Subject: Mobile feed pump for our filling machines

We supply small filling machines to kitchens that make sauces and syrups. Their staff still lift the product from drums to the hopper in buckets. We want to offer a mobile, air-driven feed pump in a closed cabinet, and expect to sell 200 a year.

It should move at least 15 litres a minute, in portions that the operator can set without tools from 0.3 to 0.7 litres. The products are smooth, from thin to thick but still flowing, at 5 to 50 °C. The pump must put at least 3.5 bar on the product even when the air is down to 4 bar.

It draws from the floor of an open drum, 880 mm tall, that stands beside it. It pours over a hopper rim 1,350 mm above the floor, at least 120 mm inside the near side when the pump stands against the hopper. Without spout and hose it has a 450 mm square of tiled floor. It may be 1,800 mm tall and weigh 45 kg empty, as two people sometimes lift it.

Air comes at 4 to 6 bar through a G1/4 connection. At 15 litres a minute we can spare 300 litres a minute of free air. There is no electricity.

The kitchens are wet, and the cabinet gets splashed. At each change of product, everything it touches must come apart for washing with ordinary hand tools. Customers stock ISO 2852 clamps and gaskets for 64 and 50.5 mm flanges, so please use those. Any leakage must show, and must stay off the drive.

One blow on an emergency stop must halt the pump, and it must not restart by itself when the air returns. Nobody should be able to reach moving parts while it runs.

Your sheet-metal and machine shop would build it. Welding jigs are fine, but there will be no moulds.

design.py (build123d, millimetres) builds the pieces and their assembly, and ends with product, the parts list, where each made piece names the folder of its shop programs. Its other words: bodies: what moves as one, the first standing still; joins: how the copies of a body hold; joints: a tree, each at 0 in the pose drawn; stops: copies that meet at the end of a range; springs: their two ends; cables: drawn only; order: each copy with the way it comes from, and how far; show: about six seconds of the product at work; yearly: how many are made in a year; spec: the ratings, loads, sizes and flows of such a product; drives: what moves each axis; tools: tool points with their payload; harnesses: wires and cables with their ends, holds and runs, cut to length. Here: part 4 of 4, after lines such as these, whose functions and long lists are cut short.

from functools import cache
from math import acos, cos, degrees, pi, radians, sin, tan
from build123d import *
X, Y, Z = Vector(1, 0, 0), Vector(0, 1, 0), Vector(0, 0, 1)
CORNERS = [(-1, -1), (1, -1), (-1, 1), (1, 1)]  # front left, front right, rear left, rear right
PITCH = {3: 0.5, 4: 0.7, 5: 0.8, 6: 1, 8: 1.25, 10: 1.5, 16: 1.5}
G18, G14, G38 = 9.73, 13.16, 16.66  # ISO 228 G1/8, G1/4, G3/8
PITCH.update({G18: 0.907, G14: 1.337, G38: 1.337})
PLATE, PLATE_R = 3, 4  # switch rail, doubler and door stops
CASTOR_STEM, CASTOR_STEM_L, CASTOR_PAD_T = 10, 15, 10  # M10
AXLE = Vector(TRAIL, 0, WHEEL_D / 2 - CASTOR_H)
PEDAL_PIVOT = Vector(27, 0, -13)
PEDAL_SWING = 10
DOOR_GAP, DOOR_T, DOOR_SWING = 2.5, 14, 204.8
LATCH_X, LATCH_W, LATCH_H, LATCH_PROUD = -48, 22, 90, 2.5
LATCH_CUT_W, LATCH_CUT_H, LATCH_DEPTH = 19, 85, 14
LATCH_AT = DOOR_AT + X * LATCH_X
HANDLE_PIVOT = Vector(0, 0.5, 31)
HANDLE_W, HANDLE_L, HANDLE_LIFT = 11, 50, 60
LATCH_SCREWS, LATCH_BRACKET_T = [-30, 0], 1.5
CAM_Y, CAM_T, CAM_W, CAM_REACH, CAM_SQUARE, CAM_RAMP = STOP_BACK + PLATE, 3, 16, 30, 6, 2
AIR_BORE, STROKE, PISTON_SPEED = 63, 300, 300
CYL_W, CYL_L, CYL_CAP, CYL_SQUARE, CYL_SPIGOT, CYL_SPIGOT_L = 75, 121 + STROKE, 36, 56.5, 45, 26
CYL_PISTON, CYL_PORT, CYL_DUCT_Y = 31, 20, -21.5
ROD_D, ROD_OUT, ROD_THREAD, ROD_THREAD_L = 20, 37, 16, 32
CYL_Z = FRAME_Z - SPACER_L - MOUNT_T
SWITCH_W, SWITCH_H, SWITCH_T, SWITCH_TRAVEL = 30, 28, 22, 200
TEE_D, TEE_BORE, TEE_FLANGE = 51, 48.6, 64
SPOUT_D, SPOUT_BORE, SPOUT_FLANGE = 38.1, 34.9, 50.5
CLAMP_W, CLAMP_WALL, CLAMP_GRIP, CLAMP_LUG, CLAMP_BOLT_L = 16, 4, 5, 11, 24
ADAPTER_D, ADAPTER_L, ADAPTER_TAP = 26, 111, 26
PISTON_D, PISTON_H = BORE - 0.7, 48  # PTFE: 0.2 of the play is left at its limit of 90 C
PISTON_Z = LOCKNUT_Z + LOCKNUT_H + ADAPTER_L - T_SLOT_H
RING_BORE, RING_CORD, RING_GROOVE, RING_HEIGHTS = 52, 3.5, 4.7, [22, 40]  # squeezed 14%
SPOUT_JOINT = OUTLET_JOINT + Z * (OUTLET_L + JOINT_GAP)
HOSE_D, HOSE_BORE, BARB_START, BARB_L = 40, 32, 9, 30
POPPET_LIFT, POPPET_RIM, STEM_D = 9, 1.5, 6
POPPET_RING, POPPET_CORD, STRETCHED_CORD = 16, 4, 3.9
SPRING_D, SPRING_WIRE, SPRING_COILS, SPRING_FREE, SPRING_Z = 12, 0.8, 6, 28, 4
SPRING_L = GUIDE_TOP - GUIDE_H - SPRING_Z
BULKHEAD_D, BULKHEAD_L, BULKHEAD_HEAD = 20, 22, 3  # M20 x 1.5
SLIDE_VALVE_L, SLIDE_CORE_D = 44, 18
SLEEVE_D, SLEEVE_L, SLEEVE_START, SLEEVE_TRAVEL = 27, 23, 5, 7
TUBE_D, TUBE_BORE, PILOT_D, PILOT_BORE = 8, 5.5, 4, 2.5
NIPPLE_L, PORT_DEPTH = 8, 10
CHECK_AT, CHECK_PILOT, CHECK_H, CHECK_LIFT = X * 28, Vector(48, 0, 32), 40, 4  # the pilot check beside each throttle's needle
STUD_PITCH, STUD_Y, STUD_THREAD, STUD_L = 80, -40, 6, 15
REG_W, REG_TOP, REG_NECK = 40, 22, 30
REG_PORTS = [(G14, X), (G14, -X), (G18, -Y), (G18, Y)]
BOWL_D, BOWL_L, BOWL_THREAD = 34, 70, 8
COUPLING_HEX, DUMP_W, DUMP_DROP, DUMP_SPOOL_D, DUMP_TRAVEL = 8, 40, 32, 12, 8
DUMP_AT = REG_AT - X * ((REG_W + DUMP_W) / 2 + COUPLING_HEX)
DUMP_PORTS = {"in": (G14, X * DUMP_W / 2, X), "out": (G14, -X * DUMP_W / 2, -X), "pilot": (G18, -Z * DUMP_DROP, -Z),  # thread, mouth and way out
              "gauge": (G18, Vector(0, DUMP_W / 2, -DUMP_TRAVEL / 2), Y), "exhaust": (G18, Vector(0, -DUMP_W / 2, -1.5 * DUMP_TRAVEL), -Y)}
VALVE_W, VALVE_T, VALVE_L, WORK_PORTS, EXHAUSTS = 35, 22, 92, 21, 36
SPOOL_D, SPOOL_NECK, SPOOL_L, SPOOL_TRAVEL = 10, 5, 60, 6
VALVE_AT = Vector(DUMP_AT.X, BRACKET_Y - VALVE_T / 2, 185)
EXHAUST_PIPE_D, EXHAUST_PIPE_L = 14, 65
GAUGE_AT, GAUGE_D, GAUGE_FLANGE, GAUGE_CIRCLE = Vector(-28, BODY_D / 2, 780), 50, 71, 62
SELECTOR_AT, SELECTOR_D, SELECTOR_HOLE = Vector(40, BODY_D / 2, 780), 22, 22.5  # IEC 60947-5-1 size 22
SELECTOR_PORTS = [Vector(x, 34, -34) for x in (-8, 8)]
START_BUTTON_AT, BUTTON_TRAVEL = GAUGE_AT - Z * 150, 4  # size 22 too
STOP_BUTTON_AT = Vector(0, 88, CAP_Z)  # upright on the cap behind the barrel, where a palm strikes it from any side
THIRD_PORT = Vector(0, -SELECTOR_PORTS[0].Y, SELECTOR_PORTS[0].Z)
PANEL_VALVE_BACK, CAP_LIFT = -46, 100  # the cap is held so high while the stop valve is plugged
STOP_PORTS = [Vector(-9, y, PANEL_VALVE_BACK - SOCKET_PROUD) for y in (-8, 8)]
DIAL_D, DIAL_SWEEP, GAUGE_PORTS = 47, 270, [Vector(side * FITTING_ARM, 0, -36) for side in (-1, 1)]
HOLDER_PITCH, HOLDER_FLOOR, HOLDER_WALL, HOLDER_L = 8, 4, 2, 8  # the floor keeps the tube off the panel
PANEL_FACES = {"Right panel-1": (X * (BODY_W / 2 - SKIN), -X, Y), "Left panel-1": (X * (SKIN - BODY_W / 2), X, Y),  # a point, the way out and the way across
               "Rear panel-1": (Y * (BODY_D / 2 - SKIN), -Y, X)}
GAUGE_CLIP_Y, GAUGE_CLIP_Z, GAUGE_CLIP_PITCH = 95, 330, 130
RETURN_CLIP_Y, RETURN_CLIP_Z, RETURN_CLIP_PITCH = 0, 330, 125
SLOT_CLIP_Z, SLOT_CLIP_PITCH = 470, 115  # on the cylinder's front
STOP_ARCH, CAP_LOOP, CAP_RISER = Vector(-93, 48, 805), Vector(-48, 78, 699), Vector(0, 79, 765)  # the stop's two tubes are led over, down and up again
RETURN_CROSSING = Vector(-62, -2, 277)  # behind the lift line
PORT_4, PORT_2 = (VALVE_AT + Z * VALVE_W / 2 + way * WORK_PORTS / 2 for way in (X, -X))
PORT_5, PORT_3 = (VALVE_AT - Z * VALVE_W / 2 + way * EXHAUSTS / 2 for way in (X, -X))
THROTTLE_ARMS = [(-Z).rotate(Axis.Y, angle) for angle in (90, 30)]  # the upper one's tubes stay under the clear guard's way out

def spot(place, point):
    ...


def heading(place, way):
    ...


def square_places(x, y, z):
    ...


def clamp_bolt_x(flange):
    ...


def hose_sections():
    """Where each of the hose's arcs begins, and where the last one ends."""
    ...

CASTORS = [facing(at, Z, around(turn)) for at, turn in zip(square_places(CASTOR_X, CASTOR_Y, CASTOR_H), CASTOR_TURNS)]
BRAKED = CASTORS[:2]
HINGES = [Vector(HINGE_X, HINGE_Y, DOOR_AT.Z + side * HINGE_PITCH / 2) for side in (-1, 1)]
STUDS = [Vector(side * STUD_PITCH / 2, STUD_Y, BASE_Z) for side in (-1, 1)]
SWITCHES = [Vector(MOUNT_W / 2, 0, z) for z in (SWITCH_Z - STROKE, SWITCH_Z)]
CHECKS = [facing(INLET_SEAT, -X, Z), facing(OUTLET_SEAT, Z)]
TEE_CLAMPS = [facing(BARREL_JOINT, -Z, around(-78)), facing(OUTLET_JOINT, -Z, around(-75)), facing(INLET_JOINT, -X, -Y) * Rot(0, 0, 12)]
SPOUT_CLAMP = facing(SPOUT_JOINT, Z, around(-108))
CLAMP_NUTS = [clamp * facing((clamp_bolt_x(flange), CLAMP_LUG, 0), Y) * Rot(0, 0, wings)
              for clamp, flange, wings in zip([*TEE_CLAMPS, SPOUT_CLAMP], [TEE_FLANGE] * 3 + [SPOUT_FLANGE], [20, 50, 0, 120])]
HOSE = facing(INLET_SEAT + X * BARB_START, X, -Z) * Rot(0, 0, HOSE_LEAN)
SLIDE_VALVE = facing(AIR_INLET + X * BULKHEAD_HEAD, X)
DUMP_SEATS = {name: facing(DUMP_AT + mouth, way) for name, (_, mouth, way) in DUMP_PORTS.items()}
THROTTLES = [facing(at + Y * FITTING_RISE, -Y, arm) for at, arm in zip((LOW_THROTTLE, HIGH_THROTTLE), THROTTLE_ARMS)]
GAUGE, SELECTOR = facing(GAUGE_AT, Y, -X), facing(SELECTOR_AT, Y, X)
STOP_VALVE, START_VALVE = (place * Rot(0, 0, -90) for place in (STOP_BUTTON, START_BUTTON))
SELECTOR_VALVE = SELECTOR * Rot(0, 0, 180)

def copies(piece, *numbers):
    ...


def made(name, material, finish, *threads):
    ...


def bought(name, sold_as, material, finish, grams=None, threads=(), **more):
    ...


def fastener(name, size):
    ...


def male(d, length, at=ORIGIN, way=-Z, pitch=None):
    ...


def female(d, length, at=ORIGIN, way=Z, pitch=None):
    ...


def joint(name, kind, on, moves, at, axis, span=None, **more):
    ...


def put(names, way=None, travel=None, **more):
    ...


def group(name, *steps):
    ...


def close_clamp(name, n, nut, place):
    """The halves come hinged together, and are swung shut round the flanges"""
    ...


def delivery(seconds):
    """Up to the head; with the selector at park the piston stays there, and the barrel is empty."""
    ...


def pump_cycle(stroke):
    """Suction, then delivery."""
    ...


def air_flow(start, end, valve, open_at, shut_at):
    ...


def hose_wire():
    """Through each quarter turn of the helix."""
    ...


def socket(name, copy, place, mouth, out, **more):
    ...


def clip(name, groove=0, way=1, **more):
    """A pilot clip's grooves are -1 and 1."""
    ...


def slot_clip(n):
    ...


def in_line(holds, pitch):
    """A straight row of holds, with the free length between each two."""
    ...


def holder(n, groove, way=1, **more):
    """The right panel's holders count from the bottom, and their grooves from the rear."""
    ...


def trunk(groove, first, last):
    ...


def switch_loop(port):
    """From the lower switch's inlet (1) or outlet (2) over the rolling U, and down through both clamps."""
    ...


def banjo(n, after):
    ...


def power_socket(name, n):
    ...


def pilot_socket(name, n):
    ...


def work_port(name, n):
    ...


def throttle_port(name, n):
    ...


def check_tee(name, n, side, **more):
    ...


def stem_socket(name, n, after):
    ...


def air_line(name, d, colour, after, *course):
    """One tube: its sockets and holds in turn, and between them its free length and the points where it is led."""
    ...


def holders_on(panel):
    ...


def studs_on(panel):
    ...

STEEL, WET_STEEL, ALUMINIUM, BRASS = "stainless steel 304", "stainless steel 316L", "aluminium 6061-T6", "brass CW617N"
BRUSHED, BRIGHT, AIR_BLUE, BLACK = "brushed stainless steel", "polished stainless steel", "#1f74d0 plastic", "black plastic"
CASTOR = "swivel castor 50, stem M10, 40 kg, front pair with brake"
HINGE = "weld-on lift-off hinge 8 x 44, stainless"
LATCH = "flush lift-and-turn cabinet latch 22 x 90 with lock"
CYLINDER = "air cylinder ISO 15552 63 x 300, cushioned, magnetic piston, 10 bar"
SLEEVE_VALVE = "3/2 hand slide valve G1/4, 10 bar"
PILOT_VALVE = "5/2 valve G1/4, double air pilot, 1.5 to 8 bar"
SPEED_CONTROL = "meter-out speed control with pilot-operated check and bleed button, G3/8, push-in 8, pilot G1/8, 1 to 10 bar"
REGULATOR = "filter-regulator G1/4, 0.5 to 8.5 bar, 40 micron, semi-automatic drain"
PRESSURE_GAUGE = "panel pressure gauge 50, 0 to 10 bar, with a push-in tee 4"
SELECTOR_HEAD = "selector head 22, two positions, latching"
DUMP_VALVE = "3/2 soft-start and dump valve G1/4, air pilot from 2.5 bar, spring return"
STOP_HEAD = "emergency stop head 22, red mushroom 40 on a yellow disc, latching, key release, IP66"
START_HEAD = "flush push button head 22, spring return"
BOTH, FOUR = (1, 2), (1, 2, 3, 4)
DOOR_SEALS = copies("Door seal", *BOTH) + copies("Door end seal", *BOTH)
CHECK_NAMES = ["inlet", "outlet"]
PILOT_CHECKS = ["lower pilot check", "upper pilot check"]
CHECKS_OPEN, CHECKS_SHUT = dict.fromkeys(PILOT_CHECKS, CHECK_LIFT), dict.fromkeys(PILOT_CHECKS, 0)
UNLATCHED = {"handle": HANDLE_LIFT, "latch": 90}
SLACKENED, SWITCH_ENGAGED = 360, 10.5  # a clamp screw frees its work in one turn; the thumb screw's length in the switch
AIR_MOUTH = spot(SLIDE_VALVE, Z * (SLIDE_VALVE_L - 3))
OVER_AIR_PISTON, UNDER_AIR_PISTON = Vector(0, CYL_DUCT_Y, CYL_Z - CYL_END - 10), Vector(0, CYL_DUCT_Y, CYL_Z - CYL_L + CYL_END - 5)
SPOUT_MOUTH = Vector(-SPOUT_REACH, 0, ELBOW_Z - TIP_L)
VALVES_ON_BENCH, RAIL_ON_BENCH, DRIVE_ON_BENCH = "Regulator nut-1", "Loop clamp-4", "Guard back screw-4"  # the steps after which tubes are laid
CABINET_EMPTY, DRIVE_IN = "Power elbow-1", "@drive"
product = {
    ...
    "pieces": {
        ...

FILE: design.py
        **made("Rod adapter", WET_STEEL, BRIGHT, female(ROD_THREAD, ADAPTER_TAP)),
        **made("Piston", "PTFE", "white plastic"),
        **made("Barrel", WET_STEEL, BRIGHT),
        **made("Barrel flange", WET_STEEL, BRIGHT),
        **made("Barrel head", WET_STEEL, BRIGHT),
        **made("Tee run", WET_STEEL, BRIGHT),
        **made("Tee branch", WET_STEEL, BRIGHT),
        **made("Tee ferrule", WET_STEEL, BRIGHT),
        **made("Inlet cover", WET_STEEL, BRIGHT),
        **made("Outlet cover", WET_STEEL, BRIGHT),
        **made("Poppet", WET_STEEL, BRIGHT),
        **made("Stem guide", "acetal (POM)", "white plastic"),
        **made("Inlet guide", "acetal (POM)", "white plastic"),
        **made("Valve spring", STEEL, BRIGHT),
        **made("Spout ferrule", WET_STEEL, BRIGHT),
        **made("Spout tube", WET_STEEL, BRIGHT),
        **made("Spout tip", WET_STEEL, BRIGHT),

        **bought("Castor stem", CASTOR, "mild steel S235", "black paint", 55, [male(CASTOR_STEM, CASTOR_STEM_L, way=Z)]),
        **bought("Castor fork", CASTOR, "mild steel S235", "black paint", 90),
        **bought("Castor wheel", CASTOR, "PA6", "light grey plastic", 16),
        **bought("Castor tyre", CASTOR, "rubber PU", "#1e2b20 plastic", 20),
        **bought("Castor pedal", CASTOR, "mild steel S235", "dark grey paint", 18),
        **bought("Castor lock washer", "ribbed lock washer M10, 10.5 x 16 x 1", STEEL, BRIGHT),
        **bought("Hinge pin", HINGE, STEEL, BRUSHED, 12),
        **bought("Hinge socket", HINGE, STEEL, BRUSHED, 8),
        **bought("Latch housing", LATCH, "zinc", "#d4d6dc paint", 85, [female(4, 7.2, (0, LATCH_DEPTH, z), -Y) for z in LATCH_SCREWS]),
        **bought("Latch spindle", LATCH, "zinc", "zinc steel", 9, [female(4, 9, Y * (CAM_Y + CAM_T), -Y)]),
        **bought("Latch cam", "ramped cam 30 for a latch with a 6 square", "mild steel S235", "zinc steel", 11),
        **bought("Latch handle", LATCH, "zinc", "#d4d6dc paint", 21),
        **bought("Latch bracket", "fixing bracket for flush latch 22 x 90", "mild steel S235", "zinc steel", 26),
        **bought("Air cylinder", CYLINDER, "aluminium 6063-T6", "anodised aluminium", 2400,
                 [female(8, 16, at, way) for z, way in ((0, -Z), (-CYL_L, Z)) for at in square_places(CYL_SQUARE / 2, CYL_SQUARE / 2, z)]
                 + [female(G38, PORT_DEPTH, (0, -CYL_W / 2, z), Y) for z in (-CYL_PORT, CYL_PORT - CYL_L)]),
        **bought("Cylinder rod", CYLINDER, STEEL, "chrome", 1300, [male(ROD_THREAD, ROD_THREAD_L, Z * ROD_OUT, Z)]),
        **bought("Throttle", SPEED_CONTROL, BRASS, "nickel", 130, [male(G38, NIPPLE_L), female(G18, PORT_DEPTH, CHECK_PILOT, -X)]),
        **bought("Pilot check", SPEED_CONTROL, BRASS, "nickel", 10),
        **bought("Air switch", "magnetic air switch 3/2, push-in 4, 2 to 8 bar", ALUMINIUM, "black paint", 45, [female(5, 12, X * (PLATE - 0.5), -X)]),
        **bought("Switch washer", "large washer ISO 7093 M5", STEEL, BRIGHT),
        **bought("Thumb screw", "knurled thumb screw DIN 464 M5x12", STEEL, BRIGHT, threads=[male(5, 12)]),
        **bought("Drain fitting", "hose tail G3/8 for a 16 hose", STEEL, BRIGHT, threads=[male(G38, NIPPLE_L)]),
        **bought("Drain line", "silicone hose 16 x 21", "silicone", "white rubber"),
        **bought("Guard washer", "large washer ISO 7093 M5", STEEL, BRIGHT),
        **bought("Tube holder", "push-on stud clip for four tubes 4", "PA6", BLACK),
        **bought("Pilot clip", "push-on stud clip for two tubes 4", "PA6", BLACK),
        **bought("Power clip", "push-on stud clip for one tube 8", "PA6", BLACK),
        **bought("Holder stud", "weld stud ISO 13918 PT M5x10", STEEL, BRIGHT),
        **bought("Slot clip", "sensor slot clip for one tube 4", "PA6", BLACK),
        **bought("Loop clamp", "half of a twin clamp for tubes 4, one screw M3", "PA6", BLACK),
        **bought("Grommet", "grommet 8 x 14 for 2 sheet", "rubber EPDM", "black rubber"),
        **bought("Exhaust grommet", "grommet 14 x 20 for 2 sheet", "rubber EPDM", "black rubber"),
        **bought("Drain grommet", "grommet 21 x 27 for 2 sheet", "rubber EPDM", "black rubber"),
        **bought("Piston O-ring", f"ORING {RING_BORE}x{RING_CORD}", "rubber FKM", "black rubber"),
        **bought("Poppet O-ring", f"O-ring {POPPET_RING} x {POPPET_CORD}, as stretched in its groove", "rubber FKM", "black rubber"),
        **bought("Tee gasket", "sanitary clamp gasket 64 x 48.6", "silicone", "white rubber"),
        **bought("Spout gasket", "sanitary clamp gasket 50.5 x 35", "silicone", "white rubber"),
        **bought("Tee clamp bolt half", "sanitary clamp 64", STEEL, BRIGHT, threads=[male(6, CLAMP_BOLT_L, X * clamp_bolt_x(TEE_FLANGE), Y)]),
        **bought("Tee clamp slot half", "sanitary clamp 64", STEEL, BRIGHT),
        **bought("Spout clamp bolt half", "sanitary clamp 50.5", STEEL, BRIGHT, threads=[male(6, CLAMP_BOLT_L, X * clamp_bolt_x(SPOUT_FLANGE), Y)]),
        **bought("Spout clamp slot half", "sanitary clamp 50.5", STEEL, BRIGHT),
        **bought("Clamp wing nut", "wing nut M6 for sanitary clamps", STEEL, BRIGHT, threads=[female(6, 17)]),
        **bought("Weld elbow", "sanitary weld elbow 38.1 x 1.6, 90 degrees, radius 38", WET_STEEL, BRIGHT),
        **bought("Suction hose", "food-grade clear suction hose 32 x 40 with wire helix", "TPE", "clear", 1045, tube=HOSE_D),
        **bought("Band clamp", "heavy-duty bolt hose clamp 40 to 43, 20 wide", STEEL, BRIGHT),
        **bought("Bulkhead", "bulkhead union G1/4, M20x1.5", BRASS, "nickel", 42,
                 [male(BULKHEAD_D, BULKHEAD_L, pitch=1.5), female(G14, BULKHEAD_L + BULKHEAD_HEAD, -Z * BULKHEAD_L)]),
        **bought("Bulkhead nut", "bulkhead nut M20x1.5", BRASS, "nickel", threads=[female(BULKHEAD_D, 5, pitch=1.5)]),
        **bought("Slide valve", SLEEVE_VALVE, BRASS, "nickel", 70, [male(G14, NIPPLE_L), female(G14, 12.5, Z * SLIDE_VALVE_L, -Z)]),
        **bought("Valve sleeve", SLEEVE_VALVE, ALUMINIUM, "#0a9fd0 paint", 13),
        **bought("Regulator", REGULATOR, "aluminium A380", "dark grey paint", 190,
                 [male(REG_NECK, 12, Z * REG_TOP, Z, 1.5), female(BOWL_D, BOWL_THREAD, -Z * REG_W / 2, pitch=1.5)]
                 + [female(d, PORT_DEPTH, way * REG_W / 2, -way) for d, way in REG_PORTS]),
        **bought("Filter bowl", REGULATOR, "PC", "clear", 25, [male(BOWL_D, BOWL_THREAD, pitch=1.5)]),
        **bought("Regulator nut", "panel nut M30x1.5", "PA6", BLACK, threads=[female(REG_NECK, 6, pitch=1.5)]),
        **bought("Triple banjo", "triple banjo fitting G1/8, push-in 4", BRASS, BLACK, 38, [male(G18, NIPPLE_L)]),
        **bought("Regulator gauge", "miniature pressure gauge 27, 0 to 10 bar, G1/8", BRASS, "white paint", 25, [male(G18, NIPPLE_L)]),
        **bought("Double nipple", "hexagon double nipple G1/4", BRASS, "nickel", threads=[male(G14, NIPPLE_L), male(G14, NIPPLE_L, Z * COUPLING_HEX, Z)]),
        **bought("Dump valve", DUMP_VALVE, "aluminium A380", "dark grey paint", 220, [female(d, PORT_DEPTH, mouth, -way) for d, mouth, way in DUMP_PORTS.values()]),
        **bought("Dump spool", DUMP_VALVE, ALUMINIUM, "anodised aluminium", 6),
        **bought("Pilot valve", PILOT_VALVE, "aluminium A380", "aluminium", 140,
                 [female(G14, PORT_DEPTH, X * VALVE_W / 2, -X)] + [thread for end in (-Z, Z) for thread in (
                     female(G18, PORT_DEPTH, X * VALVE_W / 2 + end * EXHAUSTS / 2, -X),
                     female(G14, PORT_DEPTH, -X * VALVE_W / 2 + end * WORK_PORTS / 2, X),
                     female(G18, PORT_DEPTH, end * VALVE_L / 2, -end))]),
        **bought("Valve spool", PILOT_VALVE, ALUMINIUM, "anodised aluminium", 10),
        **bought("Valve lock washer", "ribbed lock washer M4, 4.3 x 7 x 0.5", STEEL, BRIGHT),
        **bought("Bracket stud", "weld stud ISO 13918 PT M6x15", STEEL, BRIGHT, threads=[male(STUD_THREAD, STUD_L - 2, Z * STUD_L)]),
        **bought("Silencer", "sintered silencer G1/8", "sintered bronze", "bronze", 9, [male(G18, NIPPLE_L)]),
        **bought("Exhaust pipe", "extension nipple G1/8 male and female, 65 long", BRASS, "nickel",
                 threads=[male(G18, NIPPLE_L), female(G18, PORT_DEPTH, Z * EXHAUST_PIPE_L, -Z)]),
        **bought("Power fitting", "straight fitting G1/4, push-in 8", BRASS, "nickel", 18, [male(G14, NIPPLE_L)]),
        **bought("Power elbow", "swivel elbow G1/4, push-in 8", BRASS, BLACK, 22, [male(G14, NIPPLE_L)]),
        **bought("Pilot elbow", "swivel elbow G1/8, push-in 4", BRASS, BLACK, 11, [male(G18, NIPPLE_L)]),
        **bought("Stem elbow", "plug-in elbow, stem 4, push-in 4", "PBT-GF30", BLACK),
        **bought("Pilot tee", "swivel branch tee G1/8, push-in 4", BRASS, BLACK, 13, [male(G18, NIPPLE_L)]),
        **bought("Shuttle valve", "shuttle valve, outlet G1/8, two inlets push-in 4, 1 to 10 bar", BRASS, "nickel", 30, [male(G18, NIPPLE_L)]),
        **bought("Condensate line", "polyurethane air hose 8 x 5.5", "TPU", AIR_BLUE, flexible=True),
        **bought("Gauge", PRESSURE_GAUGE, STEEL, BRIGHT, 110),
        **bought("Gauge dial", PRESSURE_GAUGE, "aluminium 5052-H32", "white paint"),
        **bought("Gauge pointer", PRESSURE_GAUGE, "aluminium 5052-H32", "black paint"),
        **bought("Gauge window", PRESSURE_GAUGE, "PC", "clear"),
        **bought("Selector head", SELECTOR_HEAD, "zinc", "chrome", 35, [male(SELECTOR_D, 18, pitch=1)]),
        **bought("Selector knob", SELECTOR_HEAD, "PA6", BLACK),
        **bought("Selector nut", "panel nut M22x1", "PA6", BLACK, threads=[female(SELECTOR_D, 5, pitch=1)]),
        **bought("Selector valve", "5/2 panel valve for a 22 head, push-in 4", "acetal (POM)", BLACK, 40, [female(SELECTOR_D, 6, -Z * 18, pitch=1)]),
        **bought("Stop head", STOP_HEAD, "PA6", "yellow plastic", 25, [male(SELECTOR_D, 18, pitch=1)]),
        **bought("Stop button", STOP_HEAD, "PA6", "red plastic", 45),
        **bought("Stop valve", "3/2 panel valve for a 22 head, normally open, push-in 4 at the back", "acetal (POM)", BLACK, 40, [female(SELECTOR_D, 6, -Z * 18, pitch=1)]),
        **bought("Start head", START_HEAD, "zinc", "chrome", 30, [male(SELECTOR_D, 18, pitch=1)]),
        **bought("Start button", START_HEAD, "PA6", "green plastic"),
        **bought("Start valve", "3/2 panel spool valve for a 22 head, pressure on any port, push-in 4", "acetal (POM)", BLACK, 45, [female(SELECTOR_D, 6, -Z * 18, pitch=1)]),
        **bought("Button nut", "panel nut M22x1", "PA6", BLACK, threads=[female(SELECTOR_D, 5, pitch=1)]),
        # Those in metal that have no lock washer or lock nut are set with medium thread locker, but for the barrel's and the clear guard's; pipe threads take sealant
        **fastener("Cap screw", "ISO7380 M8x25"),
        **fastener("Latch screw", "ISO7045 M4x8"),
        **fastener("Plate screw", "ISO10642 M8x20"),
        **fastener("Tray screw", "ISO4762 M8x25"),
        **fastener("Cylinder screw", "ISO4762 M8x20"),
        **fastener("Trough screw", "ISO4762 M4x25"),
        **fastener("Guard screw", "ISO4017 M5x12"),
        **fastener("Guard back screw", "ISO4017 M5x10"),
        **fastener("Rail top screw", "ISO4017 M5x12"),
        **fastener("Rail foot screw", "ISO4762 M8x16"),
        **fastener("Switch screw", "ISO4017 M5x12"),
        **fastener("Loop screw", "ISO7045 M3x16"),
        **fastener("Loop washer", "ISO7089 M3"),
        **fastener("Rod locknut", "ISO4035 M16x1.5"),
        **fastener("Barrel screw", "ISO4762 M6x20"),
        **fastener("Bracket washer", "ISO7089 M6"),
        **fastener("Bracket nut", "ISO7040 M6"),
        **fastener("Valve screw", "ISO4762 M4x30"),
        **fastener("Valve washer", "ISO7089 M4"),
        **fastener("Gauge screw", "ISO7045 M3x6"),
        **fastener("Gauge nut", "ISO4032 M3"),
    },
    "bodies": {
        "frame": ["Base pan-1"],
        "rod": ["Cylinder rod-1", "Rod locknut-1", "Rod adapter-1"],
        "piston": ["Piston-1", *copies("Piston O-ring", *BOTH)],
        **{f"{name} poppet": [f"Poppet-{n}", f"Poppet O-ring-{n}"] for n, name in enumerate(CHECK_NAMES, 1)},
        "spout": ["Spout ferrule-1", *copies("Weld elbow", *BOTH), "Spout tube-1", "Spout tip-1"],
        "spout nut": ["Clamp wing nut-4"],
        "lower switch": ["Air switch-1", "Switch washer-1"],
        "thumb screw": ["Thumb screw-1"],
        "door": ["Door-1", *copies("Door end bar", 3, 4), *DOOR_SEALS, *copies("Hinge socket", *BOTH),
                 "Latch housing-1", "Latch bracket-1", *copies("Latch screw", *BOTH)],
        "latch cam": ["Latch spindle-1", "Latch cam-1", "Latch screw-3"],
        "latch handle": ["Latch handle-1"],
        "sleeve": ["Valve sleeve-1"],
        "spool": ["Valve spool-1"],
        "selector knob": ["Selector knob-1"],
        "dump spool": ["Dump spool-1"],
        **{f"{name} poppet": [f"Pilot check-{n}"] for n, name in enumerate(PILOT_CHECKS, 1)},
        "stop button": ["Stop button-1"],
        "start button": ["Start button-1"],
        "pointer": ["Gauge pointer-1"],
        **{f"fork {n}": [f"Castor fork-{n}"] for n in FOUR},
        **{f"wheel {n}": [f"Castor wheel-{n}", f"Castor tyre-{n}"] for n in FOUR},
        **{f"pedal {n}": [f"Castor pedal-{n}"] for n in BOTH},
    },
    "joins": [
        # TIG, with every cut edge deburred first. Panels, doubler and the pan's seams to the underframe are stitched, the underframe's own seams run all round, seams under the door's seal are ground flush, wetted seams are butt welds, purged and polished
        *[[f"Cross beam-{n}", f"Base beam-{m}", "weld"] for n in BOTH for m in BOTH],
        *[[f"{piece}-{n}", f"Base beam-{m}", "weld"] for piece in ("Castor pad", "Beam end") for n, m in zip(FOUR, 2 * BOTH)],
        *[[f"Cross beam-{n}", "Base pan-1", "weld"] for n in BOTH],
        *[[f"Post-{n}", other, "weld"] for n in FOUR for other in ("Base pan-1", f"Post plug-{n}")],
        *[[part, f"Post-{n}", "weld"] for part, posts in {
            "Cross rail-1": (1, 2), "Cross rail-2": (1, 2), "Cross rail-3": (3, 4), "Side rail-1": (1, 3), "Side rail-2": (2, 4),
            "Left panel-1": (1, 3), "Right panel-1": (2, 4), "Rear panel-1": (3, 4),
            "Door stop-1": (1,), "Door stop-2": (2,), "Hinge pin-1": (2,), "Hinge pin-2": (2,)}.items() for n in posts],
        *[[f"{side} panel-1", "Base pan-1", "weld"] for side in ("Left", "Right", "Rear")],
        ["Inlet doubler-1", "Right panel-1", "weld"],
        *[[part, "Door-1", "weld"] for part in copies("Hinge socket", *BOTH) + copies("Door end bar", 3, 4)],
        *[[f"Door end bar-{n}", other, "weld"] for n in BOTH for other in (f"Cross rail-{n}", *copies("Door stop", *BOTH))],
        *[[seal, "Door-1", "glue"] for seal in DOOR_SEALS],
        *[[f"Door end seal-{n}", f"Door end bar-{n + 2}", "glue"] for n in BOTH],
        *[[stud, panel, "weld"] for panel in PANEL_FACES for stud in studs_on(panel)],  # through a template, by capacitor discharge, which leaves no heat tint outside
        *[[part, stud, "press"] for panel in PANEL_FACES for part, stud in zip(holders_on(panel), studs_on(panel))],
        *[[f"Slot clip-{n}", "Air cylinder-1", "clamp"] for n in BOTH],
        *[[f"Bracket stud-{n}", "Base pan-1", "weld"] for n in BOTH],  # by stud gun
        ["Barrel flange-1", "Barrel-1", "weld"],
        ["Barrel head-1", "Barrel-1", "weld"],
        *[[part, "Tee run-1", "weld"] for part in ("Tee branch-1", "Tee ferrule-1", "Tee ferrule-2")],
        ["Spout ferrule-1", "Weld elbow-1", "weld"],
        *[["Spout tube-1", f"Weld elbow-{n}", "weld"] for n in BOTH],
        ["Spout tip-1", "Weld elbow-2", "weld"],
        *[[f"Tee clamp {half} half-{n}", flange, "clamp"] for half in ("bolt", "slot") for n, flanges in enumerate(
            [("Barrel head-1", "Tee ferrule-1"), ("Tee ferrule-2", "Outlet cover-1"), ("Tee branch-1", "Inlet cover-1")], 1) for flange in flanges],
        *[[f"Spout clamp {half} half-1", "Outlet cover-1", "clamp"] for half in ("bolt", "slot")],
        ["Band clamp-1", "Suction hose-1", "clamp"],
        ["Suction hose-1", "Inlet cover-1", "clamp"],
        *[[part, "Gauge-1", "crimp"] for part in ("Gauge window-1", "Gauge dial-1")],
        ["Drain line-1", "Drain fitting-1", "press"],
        # each tube or stem is held by its socket's toothed collet and sealed by an O-ring
        ["Condensate line-1", "Filter bowl-1", "press"],
        *[[f"Stem elbow-{n}", "Air switch-2" if n in BOTH else "Shuttle valve-1", "press"] for n in FOUR],
    ],
    "joints": [
        joint("stroke", "slide", "frame", "rod", Z * CYL_Z, Z, [0, STROKE]),
        joint("piston float", "hinge", "rod", "piston", Z * PISTON_Z, Z),  # it turns on the button, and shifts across it by PISTON_FLOAT
        *[joint(f"{name} check", "slide", "frame", f"{name} poppet", place.position, heading(place, Z), [0, POPPET_LIFT], holds_by="load") for name, place in zip(CHECK_NAMES, CHECKS)],
        joint("spout clamp", "screw", "frame", "spout nut", CLAMP_NUTS[3].position, heading(CLAMP_NUTS[3], Z), [0, 360 * (CLAMP_BOLT_L - CLAMP_LUG) / PITCH[6]],
              pitch=PITCH[6], comes_out=True),
        joint("spout", "hinge", "frame", "spout", SPOUT_JOINT, Z, after={"spout clamp": SLACKENED}, holds_by=["Spout clamp bolt half-1", "Spout ferrule-1"]),
        joint("stroke setting", "slide", "frame", "lower switch", SWITCHES[0], Z, [0, SWITCH_TRAVEL], after={"thumb screw": SLACKENED}, holds_by=["Switch washer-1", "Switch rail-1"]),
        joint("thumb screw", "screw", "lower switch", "thumb screw", SWITCHES[0], X, [0, 360 * SWITCH_ENGAGED / PITCH[5]], pitch=PITCH[5], comes_out=True),
        joint("door", "hinge", "frame", "door", HINGES[0], Z, [0, DOOR_SWING], after=UNLATCHED, holds_by="hand", lifts_off=True),
        joint("latch", "hinge", "door", "latch cam", LATCH_AT + HANDLE_PIVOT, Y, [0, 90], after={"handle": HANDLE_LIFT},
              holds_by=["Latch spindle-1", "Latch housing-1"]),  # shut, it is locked by the handle lying in the housing's pocket
        joint("handle", "hinge", "latch cam", "latch handle", LATCH_AT + HANDLE_PIVOT, -X, [0, HANDLE_LIFT], holds_by="hand"),  # the button's sprung catch keeps it flush
        # sleeve and spool stay put by the friction of their own seals, the selector by its own detent and the stop button by its own latch
        joint("air shut-off", "slide", "frame", "sleeve", SLIDE_VALVE.position, X, [0, SLEEVE_TRAVEL], holds_by=["Valve sleeve-1", "Slide valve-1"]),
        joint("reverse", "slide", "frame", "spool", VALVE_AT, -X, [0, SPOOL_TRAVEL], holds_by="load"),
        joint("run selector", "hinge", "frame", "selector knob", SELECTOR_AT, -Y, [0, 90], holds_by=["Selector knob-1", "Selector head-1"]),
        joint("emergency stop", "slide", "frame", "stop button", STOP_BUTTON_AT, -Z, [0, BUTTON_TRAVEL], holds_by=["Stop button-1", "Stop head-1"]),
        # start button, dump valve and pilot checks are returned by their own springs
        joint("start", "slide", "frame", "start button", START_BUTTON_AT, -Y, [0, BUTTON_TRAVEL], holds_by="hand"),
        joint("main air", "slide", "frame", "dump spool", DUMP_AT, Z, [0, DUMP_TRAVEL], holds_by="load"),
        *[joint(name, "slide", "frame", f"{name} poppet", spot(place, CHECK_AT), Y, [0, CHECK_LIFT], holds_by="load") for name, place in zip(PILOT_CHECKS, THROTTLES)],
        joint("gauge", "hinge", "frame", "pointer", GAUGE_AT, -Y, [0, DIAL_SWEEP], holds_by="load"),
        *[joint(f"swivel {n}", "hinge", "frame", f"fork {n}", place.position, Z) for n, place in enumerate(CASTORS, 1)],
        *[joint(f"wheel {n}", "hinge", f"fork {n}", f"wheel {n}", spot(place, AXLE), heading(place, Y)) for n, place in enumerate(CASTORS, 1)],
        *[joint(f"brake {n}", "hinge", f"fork {n}", f"pedal {n}", spot(place, PEDAL_PIVOT), heading(place, Y), [0, PEDAL_SWING],
                holds_by=[f"Castor pedal-{n}", f"Castor fork-{n}"]) for n, place in enumerate(BRAKED, 1)],  # the castor's own catch goes past centre
    ],
    "stops": [
        *[{"joint": "stroke", "at": at, "between": ["Cylinder rod-1", "Air cylinder-1"]} for at in (0, STROKE)],
        *[{"joint": f"{name} check", "at": at, "between": [f"Poppet-{n}", other]}
          for n, name, guide in zip(BOTH, CHECK_NAMES, ("Inlet guide-1", "Stem guide-1")) for at, other in ((0, f"{name.title()} cover-1"), (POPPET_LIFT, guide))],
        *[{"joint": "stroke setting", "at": at, "between": ["Air switch-1", "Switch rail-1"]} for at in (0, SWITCH_TRAVEL)],
        *[{"joint": name, "at": at, "between": [f"{part} button-1", f"{part} head-1"]} for name, part in (("emergency stop", "Stop"), ("start", "Start")) for at in (0, BUTTON_TRAVEL)],
        *[{"joint": "main air", "at": at, "between": ["Dump spool-1", "Dump valve-1"]} for at in (0, DUMP_TRAVEL)],
        *[{"joint": name, "at": at, "between": [f"Pilot check-{n}", f"Throttle-{n}"]} for n, name in enumerate(PILOT_CHECKS, 1) for at in (0, CHECK_LIFT)],
        *[{"joint": "air shut-off", "at": at, "between": ["Valve sleeve-1", "Slide valve-1"]} for at in (0, SLEEVE_TRAVEL)],
        *[{"joint": "reverse", "at": at, "between": ["Valve spool-1", "Pilot valve-1"]} for at in (0, SPOOL_TRAVEL)],
        {"joint": "door", "at": 0, "between": ["Door seal-1", "Door stop-1"]},
        {"joint": "door", "at": DOOR_SWING, "between": ["Door-1", "Post-2"]},
    ],
    # 0.8 wire, 6 coils, 28 free and 20 fitted: 3.4 N, so that a check opens at under 0.1 bar
    "springs": [{"copy": f"Valve spring-{n}", "from": ["frame", spot(place, Z * (SPRING_Z + SPRING_L))], "to": [f"{name} poppet", spot(place, Z * SPRING_Z)]}
                for n, (name, place) in enumerate(zip(CHECK_NAMES, CHECKS), 1)],
    "drives": [{"joint": "stroke", "by": ["Air cylinder-1", "Cylinder rod-1"], "rated": 1247, "peak": 1870, "speed": PISTON_SPEED, "brake": False}],
    # The paste that stands on the piston, up to the spout
    "tools": [{"on": "Piston-1", "at": Z * (PISTON_Z + PISTON_H), "payload_kg": 2.5}],
    # Each line is one polyether PU tube for 10 bar, cut square, with its number on a sleeve at both ends; all are inside the cabinet
    # The dump valve holds itself and both pilot checks open by its own outlet pressure. The stop button, or a loss of air, lets all three drop:
    #   the checks shut the cylinder's ports, so that the piston stands within about 30, and the dump valve vents the lines. They stay shut
    #   until the start button is held, with the selector at park, while the soft start raises the piston.
    "harnesses": [
        # Power, tube 8, which loses under 0.2 bar at full flow: slide valve - bulkhead - filter-regulator - soft-start and dump valve - port 1 of the 5/2 valve;
        #   port 4 - lower pilot check and throttle; port 2 - the upper ones; ports 3 and 5 - exhaust pipes - silencers under the base
        air_line("1 Supply", TUBE_D, "blue", DRIVE_IN, power_socket("bulkhead", 1), 93, power_socket("regulator in", 2)),
        air_line("2 Valve", TUBE_D, "blue", CABINET_EMPTY, power_socket("dump valve out", 3), 120, power_socket("valve 1", 4)),
        air_line("3 Lift", TUBE_D, "blue", DRIVE_IN, work_port("valve 4", 1), 135, clip("lift clip"), 63, throttle_port("lower throttle", 1)),
        air_line("4 Return", TUBE_D, "black", CABINET_EMPTY, work_port("valve 2", 2), 127, RETURN_CROSSING,
                 *in_line([clip(f"return clip {n}") for n in (1, 2, 3)], RETURN_CLIP_PITCH), 138, throttle_port("upper throttle", 2)),
        # Start and stop, tube 4: the start valve feeds the stop valve from the regulator while it is held, and else from the dump valve's outlet, by way of the gauge.
        #   Red goes on from the stop valve to the pilots of both checks and of the dump valve; a tube that is pulled or cut there stops the pump
        air_line("5 Start feed", PILOT_D, "blue", CABINET_EMPTY, banjo(1, VALVES_ON_BENCH), 89, holder(1, 2), 86, *trunk(2, 2, 4), 123,
                 socket("start 1", "Start valve-1", START_VALVE, SELECTOR_PORTS[0], Y)),
        air_line("6 Gauge", PILOT_D, "black", CABINET_EMPTY, pilot_socket("dump valve gauge", 3), 128, clip("left low clip", -1), 128,
                 *in_line([clip(f"gauge clip {n}", -1) for n in FOUR], GAUGE_CLIP_PITCH), 84, socket("gauge in", "Gauge-1", GAUGE, GAUGE_PORTS[1], X)),
        air_line("7 Hold", PILOT_D, "black", CABINET_EMPTY, socket("gauge out", "Gauge-1", GAUGE, GAUGE_PORTS[0], -X), 90, clip("rear high clip", 1, -1), 100,
                 socket("start 3", "Start valve-1", START_VALVE, SELECTOR_PORTS[1], Y)),

        air_line("8 Stop feed", PILOT_D, "black", CABINET_EMPTY, socket("start 2", "Start valve-1", START_VALVE, THIRD_PORT, -Y), 143, clip("stop clip", 1), 122, STOP_ARCH,
                 clip("cap loop clip", -1, -1), 295, CAP_LOOP - Z * HOLDER_PITCH, CAP_RISER + X * HOLDER_PITCH, socket("stop 1", "Stop valve-1", STOP_VALVE, STOP_PORTS[0], -Z)),
        air_line("9 Stop", PILOT_D, "red", CABINET_EMPTY, socket("stop 2", "Stop valve-1", STOP_VALVE, STOP_PORTS[1], -Z), 265, CAP_RISER - X * HOLDER_PITCH, CAP_LOOP,
                 clip("cap loop clip", 1), 147, STOP_ARCH + Z * HOLDER_PITCH, clip("stop clip", -1, -1), 132, check_tee("upper check in", 2, -1, after=DRIVE_IN)),
        air_line("10 Check link", PILOT_D, "red", DRIVE_ON_BENCH, check_tee("upper check out", 2, 1), 104,
                 *in_line([slot_clip(2), slot_clip(1)], SLOT_CLIP_PITCH), 143, check_tee("lower check in", 1, -1)),
        air_line("11 Dump pilot", PILOT_D, "red", DRIVE_IN, check_tee("lower check out", 1, 1), 130, pilot_socket("dump valve pilot", 2)),
        # Reversing, tube 4: the selector feeds the upper switch at run, which pilots 12; the lower switch, or the selector at park, pilots 14 through the shuttle valve.
        #   Blue feeds and yellow signals are taken ahead of the dump valve, and only the slide valve vents them all
        air_line("12 Selector feed", PILOT_D, "blue", CABINET_EMPTY, banjo(2, VALVES_ON_BENCH), 76, holder(1, 3), 77, *trunk(3, 2, 5), 103,
                 socket("selector 1", "Selector valve-1", SELECTOR_VALVE, THIRD_PORT, -Y)),
        air_line("13 Run", PILOT_D, "blue", CABINET_EMPTY, socket("selector 4", "Selector valve-1", SELECTOR_VALVE, SELECTOR_PORTS[0], Y), 118,
                 holder(6, 4, -1), 150, clip("switch clip", 1, -1), 83, stem_socket("upper switch 1", 1, DRIVE_IN)),
        air_line("14 Draw", PILOT_D, "yellow", CABINET_EMPTY, stem_socket("upper switch 2", 2, DRIVE_IN), 102, clip("switch clip", -1), 127, *trunk(4, 4, 3), 150,
                 clip("rear low clip", 1, -1), 128, clip("gauge clip 1", 1, -1), 141, clip("left low clip", 1, -1), 56, pilot_socket("valve 12", 1)),
        air_line("15 Park", PILOT_D, "yellow", CABINET_EMPTY, socket("selector 2", "Selector valve-1", SELECTOR_VALVE, SELECTOR_PORTS[1], Y), 138,
                 *trunk(1, 6, 2), 149, clip("park clip", -1, -1), 104, stem_socket("shuttle lower", 4, VALVES_ON_BENCH)),
        air_line("16 Switch feed", PILOT_D, "blue", RAIL_ON_BENCH, *switch_loop(1), 114, holder(1, 4, -1, after=DRIVE_IN), 67, banjo(3, DRIVE_IN)),
        air_line("17 Deliver", PILOT_D, "yellow", RAIL_ON_BENCH, *switch_loop(2), 148, clip("shuttle clip", 1, -1, after=DRIVE_IN), 78, stem_socket("shuttle upper", 3, DRIVE_IN)),
    ],
    "cables": [
        hose_wire(),
    ],
    "order": [
        # Weldment
        put("Base pan-1"),
        group("underframe", put("Base beam-1"), put(copies("Cross beam", *BOTH), X, 30), put("Base beam-2", X, 30), put(copies("Castor pad", *FOUR), -Z, 20),
              put(copies("Beam end", 1, 2), -Y, 30), put(copies("Beam end", 3, 4), Y, 30)),
        put("@underframe", -Z, 70),
        put(copies("Bracket stud", *BOTH), Z, 30),
        put(copies("Post", *FOUR), Z, 30),
        put(copies("Post plug", *FOUR), Z, 30),
        put(copies("Cross rail", 1, 2), -Y, 80),
        put("Cross rail-3", Y, 80),
        put(copies("Side rail", *BOTH), Z, 60),
        put(copies("Door stop", *BOTH), -Y, 80),
        put(copies("Door end bar", *BOTH), -Y, 80),
        put(copies("Hinge pin", *BOTH), -Y, 60),
        group("left side", put("Left panel-1"), put(studs_on("Left panel-1"), X, 30)),
        put("@left side", -X, 60),
        group("right side", put("Right panel-1"), put("Inlet doubler-1", -X, 30), put(studs_on("Right panel-1"), -X, 30)),
        put("@right side", X, 60),
        group("rear side", put("Rear panel-1"), put(studs_on("Rear panel-1"), -Y, 30)),
        put("@rear side", Y, 70),
        put(["Grommet-1", "Drain grommet-1", *copies("Exhaust grommet", *BOTH)], Z, 20),
        # Tube holders, once the weldment is passivated
        put(holders_on("Rear panel-1"), -Y, 300),
        put(holders_on("Right panel-1"), path=[-X * 60, -Y * 260]),
        put(holders_on("Left panel-1"), path=[X * 60, -Y * 260]),
        # Castors
        put(copies("Castor lock washer", *FOUR), -Z, 30),
        *[put([f"Castor {part}-{n}" for part in ("stem", "fork", "wheel", "tyre", "pedal") if part != "pedal" or n in BOTH], -Z, 40) for n in FOUR],
        # Air inlet and controls
        put("Bulkhead-1", X, 60),
        put("Bulkhead nut-1", -X, 30),
        put(["Slide valve-1", "Valve sleeve-1"], X, 40),
        put(["Gauge-1", "Gauge dial-1", "Gauge pointer-1", "Gauge window-1"], Y, 70),
        put(copies("Gauge screw", 1, 2, 3), Y, 20),
        put(copies("Gauge nut", 1, 2, 3), -Y, 50),
        put(["Selector head-1", "Selector knob-1"], Y, 40),
        put("Selector nut-1", -Y, 30),
        put("Selector valve-1", -Y, 20),
        put(["Start head-1", "Start button-1"], Y, 40),
        put("Button nut-2", -Y, 30),
        put("Start valve-1", -Y, 20),
        group("service unit", put(["Regulator-1", "Filter bowl-1"]), put("Double nipple-1", -X, 20), put(["Dump valve-1", "Dump spool-1"], -X, 20),
              put("Power elbow-2", X, 20), put("Power elbow-3", -X, 20), put(["Regulator gauge-1", "Silencer-3"], -Y, 20),
              put(["Triple banjo-1", "Pilot elbow-3"], Y, 20), put("Pilot elbow-2", -Z, 90)),
        group("reversing valve", put(["Pilot valve-1", "Valve spool-1"]), put("Power elbow-4", -Z, 20), put(copies("Power fitting", *BOTH), Z, 20),
              put("Shuttle valve-1", X, 20), put("Stem elbow-3", Z, 20), put("Stem elbow-4", -Z, 20), put("Pilot elbow-1", -X, 20)),
        group("valve unit", put("Valve bracket-1"), put("@reversing valve", -Y, 120),
              *[put(copies(f"Valve {part}", *BOTH), -Y, 110) for part in ("washer", "lock washer", "screw")],
              put("@service unit", path=[-Z * 39, -Y * 110]), put("Regulator nut-1", Z, 50)),
        put("@valve unit", path=[Z * 20, X * 8 + Y * 10, Z * 800]),
        *[put(f"Bracket {part}-{n}", path=[Z * 12, X * (DUMP_AT.X - at.X), -Y * 55, Z * 55, -Y * 60]) for part in ("washer", "nut") for n, at in enumerate(STUDS, 1)],
        put("Power elbow-1", path=[-X * 12, Z * 30, X * 14, Y * 80, -X * 40, Z * 760]),
        put(copies("Exhaust pipe", *BOTH), -Z, 110),
        put(copies("Silencer", *BOTH), -Z, 50),
        # Drive
        group("drive", put(["Air cylinder-1", "Cylinder rod-1"]), put("Cylinder plate-1", Z, 90), put(copies("Cylinder screw", *FOUR), Z, 90),
              group("tray", put("Drip tray-1"), put("Drain fitting-1", -Z, 20)), put("@tray", Z, 100),
              put(copies("Trough screw", *BOTH), path=[-Z * 30, X * 40]),
              *[put([f"Throttle-{n}", f"Pilot check-{n}"], -Y, 40) for n in BOTH], *[put(f"Pilot tee-{n}", arm, 40) for n, arm in enumerate(THROTTLE_ARMS, 1)],
              group("switches", put("Switch rail-1"), put(copies("Air switch", *BOTH), -X, 60), put(copies("Switch washer", *BOTH), X, 20), put(["Switch screw-1", "Thumb screw-1"], X, 20),
                    put(copies("Stem elbow", *BOTH), -Z, 20),
                    *[put(part, Y, 30) for n in BOTH for part in (*copies("Loop clamp", 2 * n - 1, 2 * n), f"Loop washer-{n}", f"Loop screw-{n}")]),
              put(copies("Slot clip", *BOTH), -Y, 60),
              put("@switches", X, 60), put(copies("Rail top screw", *BOTH), X, 20), put(copies("Rail foot screw", *BOTH), -Z, 30),
              put("Rod locknut-1", Z, 40), put("Rod adapter-1", Z, 40),
              group("piston", put("Piston-1"), put(copies("Piston O-ring", *BOTH), Z, 40)), put("@piston", -X, 60),
              put(copies("Spacer", *FOUR), Z, 110), put("Load plate-1", Z, 60), put(copies("Plate screw", *FOUR), Z, 30),
              *[put(f"Tray screw-{n}", path=[-Z * 30, Vector(x, y, 0) * 80]) for n, (x, y) in enumerate(CORNERS, 1)],
              put("Guard back-1", Y, 120), put(copies("Guard back screw", *FOUR), Y, 90)),
        put("@drive", Z, 600),  # the tubes that wait for it hang out of the door
        *[put(f"{line} line-1", in_place="threaded") for line in ("Drain", "Condensate")],
        put("Rod guard-1", path=[-Y * 46, -Z * 52, -Y * 130]),
        *[put(copies(f"Guard {part}", *BOTH), -Y, 90) for part in ("washer", "screw")],
        # The door is dropped onto its pins while open; the cam follows
        group("door", put("Door-1"), put(copies("Door end bar", 3, 4), Y, 20), put(copies("Hinge socket", *BOTH), -Y, 20),
              put(copies("Door end seal", *BOTH), Y, 20), put(copies("Door seal", *BOTH), Y, 20),
              put(["Latch housing-1", "Latch spindle-1", "Latch handle-1"], -Y, 40), put("Latch bracket-1", Y, 30), put(copies("Latch screw", *BOTH), Y, 20)),
        put("@door", path=[Z * 17, -Y * 60], turn={"at": HINGES[0], "axis": Z, "angle": 120}),
        *[put(part, path=[Y * 12, -X * LATCH_X, Z * 420]) for part in ("Latch cam-1", "Latch screw-3")],
        group("cap", put("Cap-1"), put(["Stop head-1", "Stop button-1"], Z, 40), put("Button nut-1", -Z, 40), put("Stop valve-1", -Z, 30)),
        put("@cap", Z, CAP_LIFT),  # the stop valve's two tubes are pushed in first, and sink into their loop as the cap comes down
        put(copies("Cap screw", *FOUR), Z, 30),
        # Product path
        group("barrel", put("Barrel-1"), put("Barrel flange-1", -Z, 30), put("Barrel head-1", Z, 20)),
        put("@barrel", Z, 80),
        put(copies("Barrel screw", *FOUR), Z, 30),
        put("Tee gasket-1", Z, 20),
        group("tee", put("Tee run-1"), put("Tee branch-1", X, 30), put("Tee ferrule-1", -Z, 20), put("Tee ferrule-2", Z, 20)),
        put("@tee", Z, 30),
        *close_clamp("Tee clamp", 1, 1, TEE_CLAMPS[0]),
        put("Inlet guide-1", X, 50),
        put("Valve spring-1", X, 50),
        group("inlet poppet", put("Poppet-1"), put("Poppet O-ring-1", X, 30)),
        put("@inlet poppet", X, 50),
        put("Tee gasket-3", X, 40),
        put("Inlet cover-1", X, 40),
        *close_clamp("Tee clamp", 3, 3, TEE_CLAMPS[2]),
        put("Tee gasket-2", Z, 20),
        group("outlet check", put("Poppet-2"), put("Poppet O-ring-2", -Z, 30), put("Outlet cover-1", -Z, 70), put("Valve spring-2", Z, 50), put("Stem guide-1", Z, 30)),
        put("@outlet check", Z, 30),
        *close_clamp("Tee clamp", 2, 2, TEE_CLAMPS[1]),
        put("Spout gasket-1", Z, 20),
        group("spout", put("Spout tube-1"), put("Weld elbow-1", X, 20), put("Weld elbow-2", -X, 20), put(["Spout ferrule-1", "Spout tip-1"], -Z, 20)),
        put("@spout", Z, 30),
        *close_clamp("Spout clamp", 1, 4, SPOUT_CLAMP),
        group("hose", put("Suction hose-1"), put("Band clamp-1", -X, 40)),
        put("@hose", X, 100),  # the band rides on it wide open, and is tightened last
    ],
    "show": [
        {"move": {"handle": HANDLE_LIFT, "brake 1": PEDAL_SWING, "brake 2": PEDAL_SWING}, "seconds": 0.3},
        {"move": {"latch": 90, "spout clamp": SLACKENED}, "seconds": 0.3},
        {"move": {"door": 175, "spout": 30}, "seconds": 0.7},
        {"move": {"spout clamp": 0, "start": BUTTON_TRAVEL, "main air": DUMP_TRAVEL, **CHECKS_OPEN}, "seconds": 0.2},
        *delivery(1.5),  # on the soft start
        {"move": {"gauge": DIAL_SWEEP * 0.4, "start": 0}, "seconds": 0.2},  # 4 bar, as the regulator is set
        *pump_cycle(STROKE),
        {"move": {"thumb screw": SLACKENED}, "seconds": 0.1},
        {"move": {"stroke setting": STROKE / 2}, "seconds": 0.4},  # half the volume
        {"move": {"thumb screw": 0}, "seconds": 0.1},
        *pump_cycle(STROKE / 2),
        {"move": {"emergency stop": BUTTON_TRAVEL, "main air": 0, "gauge": 0, **CHECKS_SHUT}, "seconds": 0.2},
        {"move": {"air shut-off": SLEEVE_TRAVEL}, "seconds": 0.2},
    ],
    "spec": {
        "size": [842, 430, 1580],  # over spout, hose and castors
        "grams": 37000,
        "mates": [["Slide valve-1", "G1/4 port"], ["Cylinder plate-1", "ISO mounting 63"],
                  ["Cap-1", "22 hole", STOP_BUTTON_AT, Z], *[["Rear panel-1", "22 hole", at, Y] for at in (SELECTOR_AT, START_BUTTON_AT)]],
        "work": [{"drive": "stroke", "by": "fluid", "out": "stroke", "travel": STROKE, "newtons": 925, "rated": 1247}],  # 3.5 bar on the product, from 4 bar of air
        "loads": [{"in": "Barrel-1", "bar": 7.1}, {"in": "Tee run-1", "bar": 7.1}],  # stalled on 6 bar of air
        "flows": [
            {"of": "water", "bar": 7.1, "in": spot(HOSE * hose_sections()[-1], -Z * 5), "out": SPOUT_MOUTH + Z * 5, "bore": 16,
             "open": {"inlet check": POPPET_LIFT, "outlet check": POPPET_LIFT}, "shut": {"inlet check": 0, "outlet check": 0}},
            # suction stroke: supply and exhaust
            air_flow(AIR_MOUTH, OVER_AIR_PISTON, "air shut-off", 0, SLEEVE_TRAVEL),
            air_flow(UNDER_AIR_PISTON, PORT_5 - Z * EXHAUST_PIPE_L, "reverse", 0, SPOOL_TRAVEL),
            # delivery stroke: supply and exhaust
            air_flow(AIR_MOUTH, UNDER_AIR_PISTON, "reverse", SPOOL_TRAVEL, 0),
            air_flow(OVER_AIR_PISTON, PORT_3 - Z * EXHAUST_PIPE_L, "reverse", SPOOL_TRAVEL, 0),
            # stopped: the supply is cut, and both chambers are shut in
            air_flow(AIR_MOUTH, OVER_AIR_PISTON, "main air", DUMP_TRAVEL, 0),
            air_flow(UNDER_AIR_PISTON, PORT_4, PILOT_CHECKS[0], CHECK_LIFT, 0),
            air_flow(OVER_AIR_PISTON, PORT_2, PILOT_CHECKS[1], CHECK_LIFT, 0),
            # bled by the checks' buttons
            air_flow(OVER_AIR_PISTON, DUMP_SEATS["exhaust"].position, "main air", 0, DUMP_TRAVEL),
        ],
    },
}
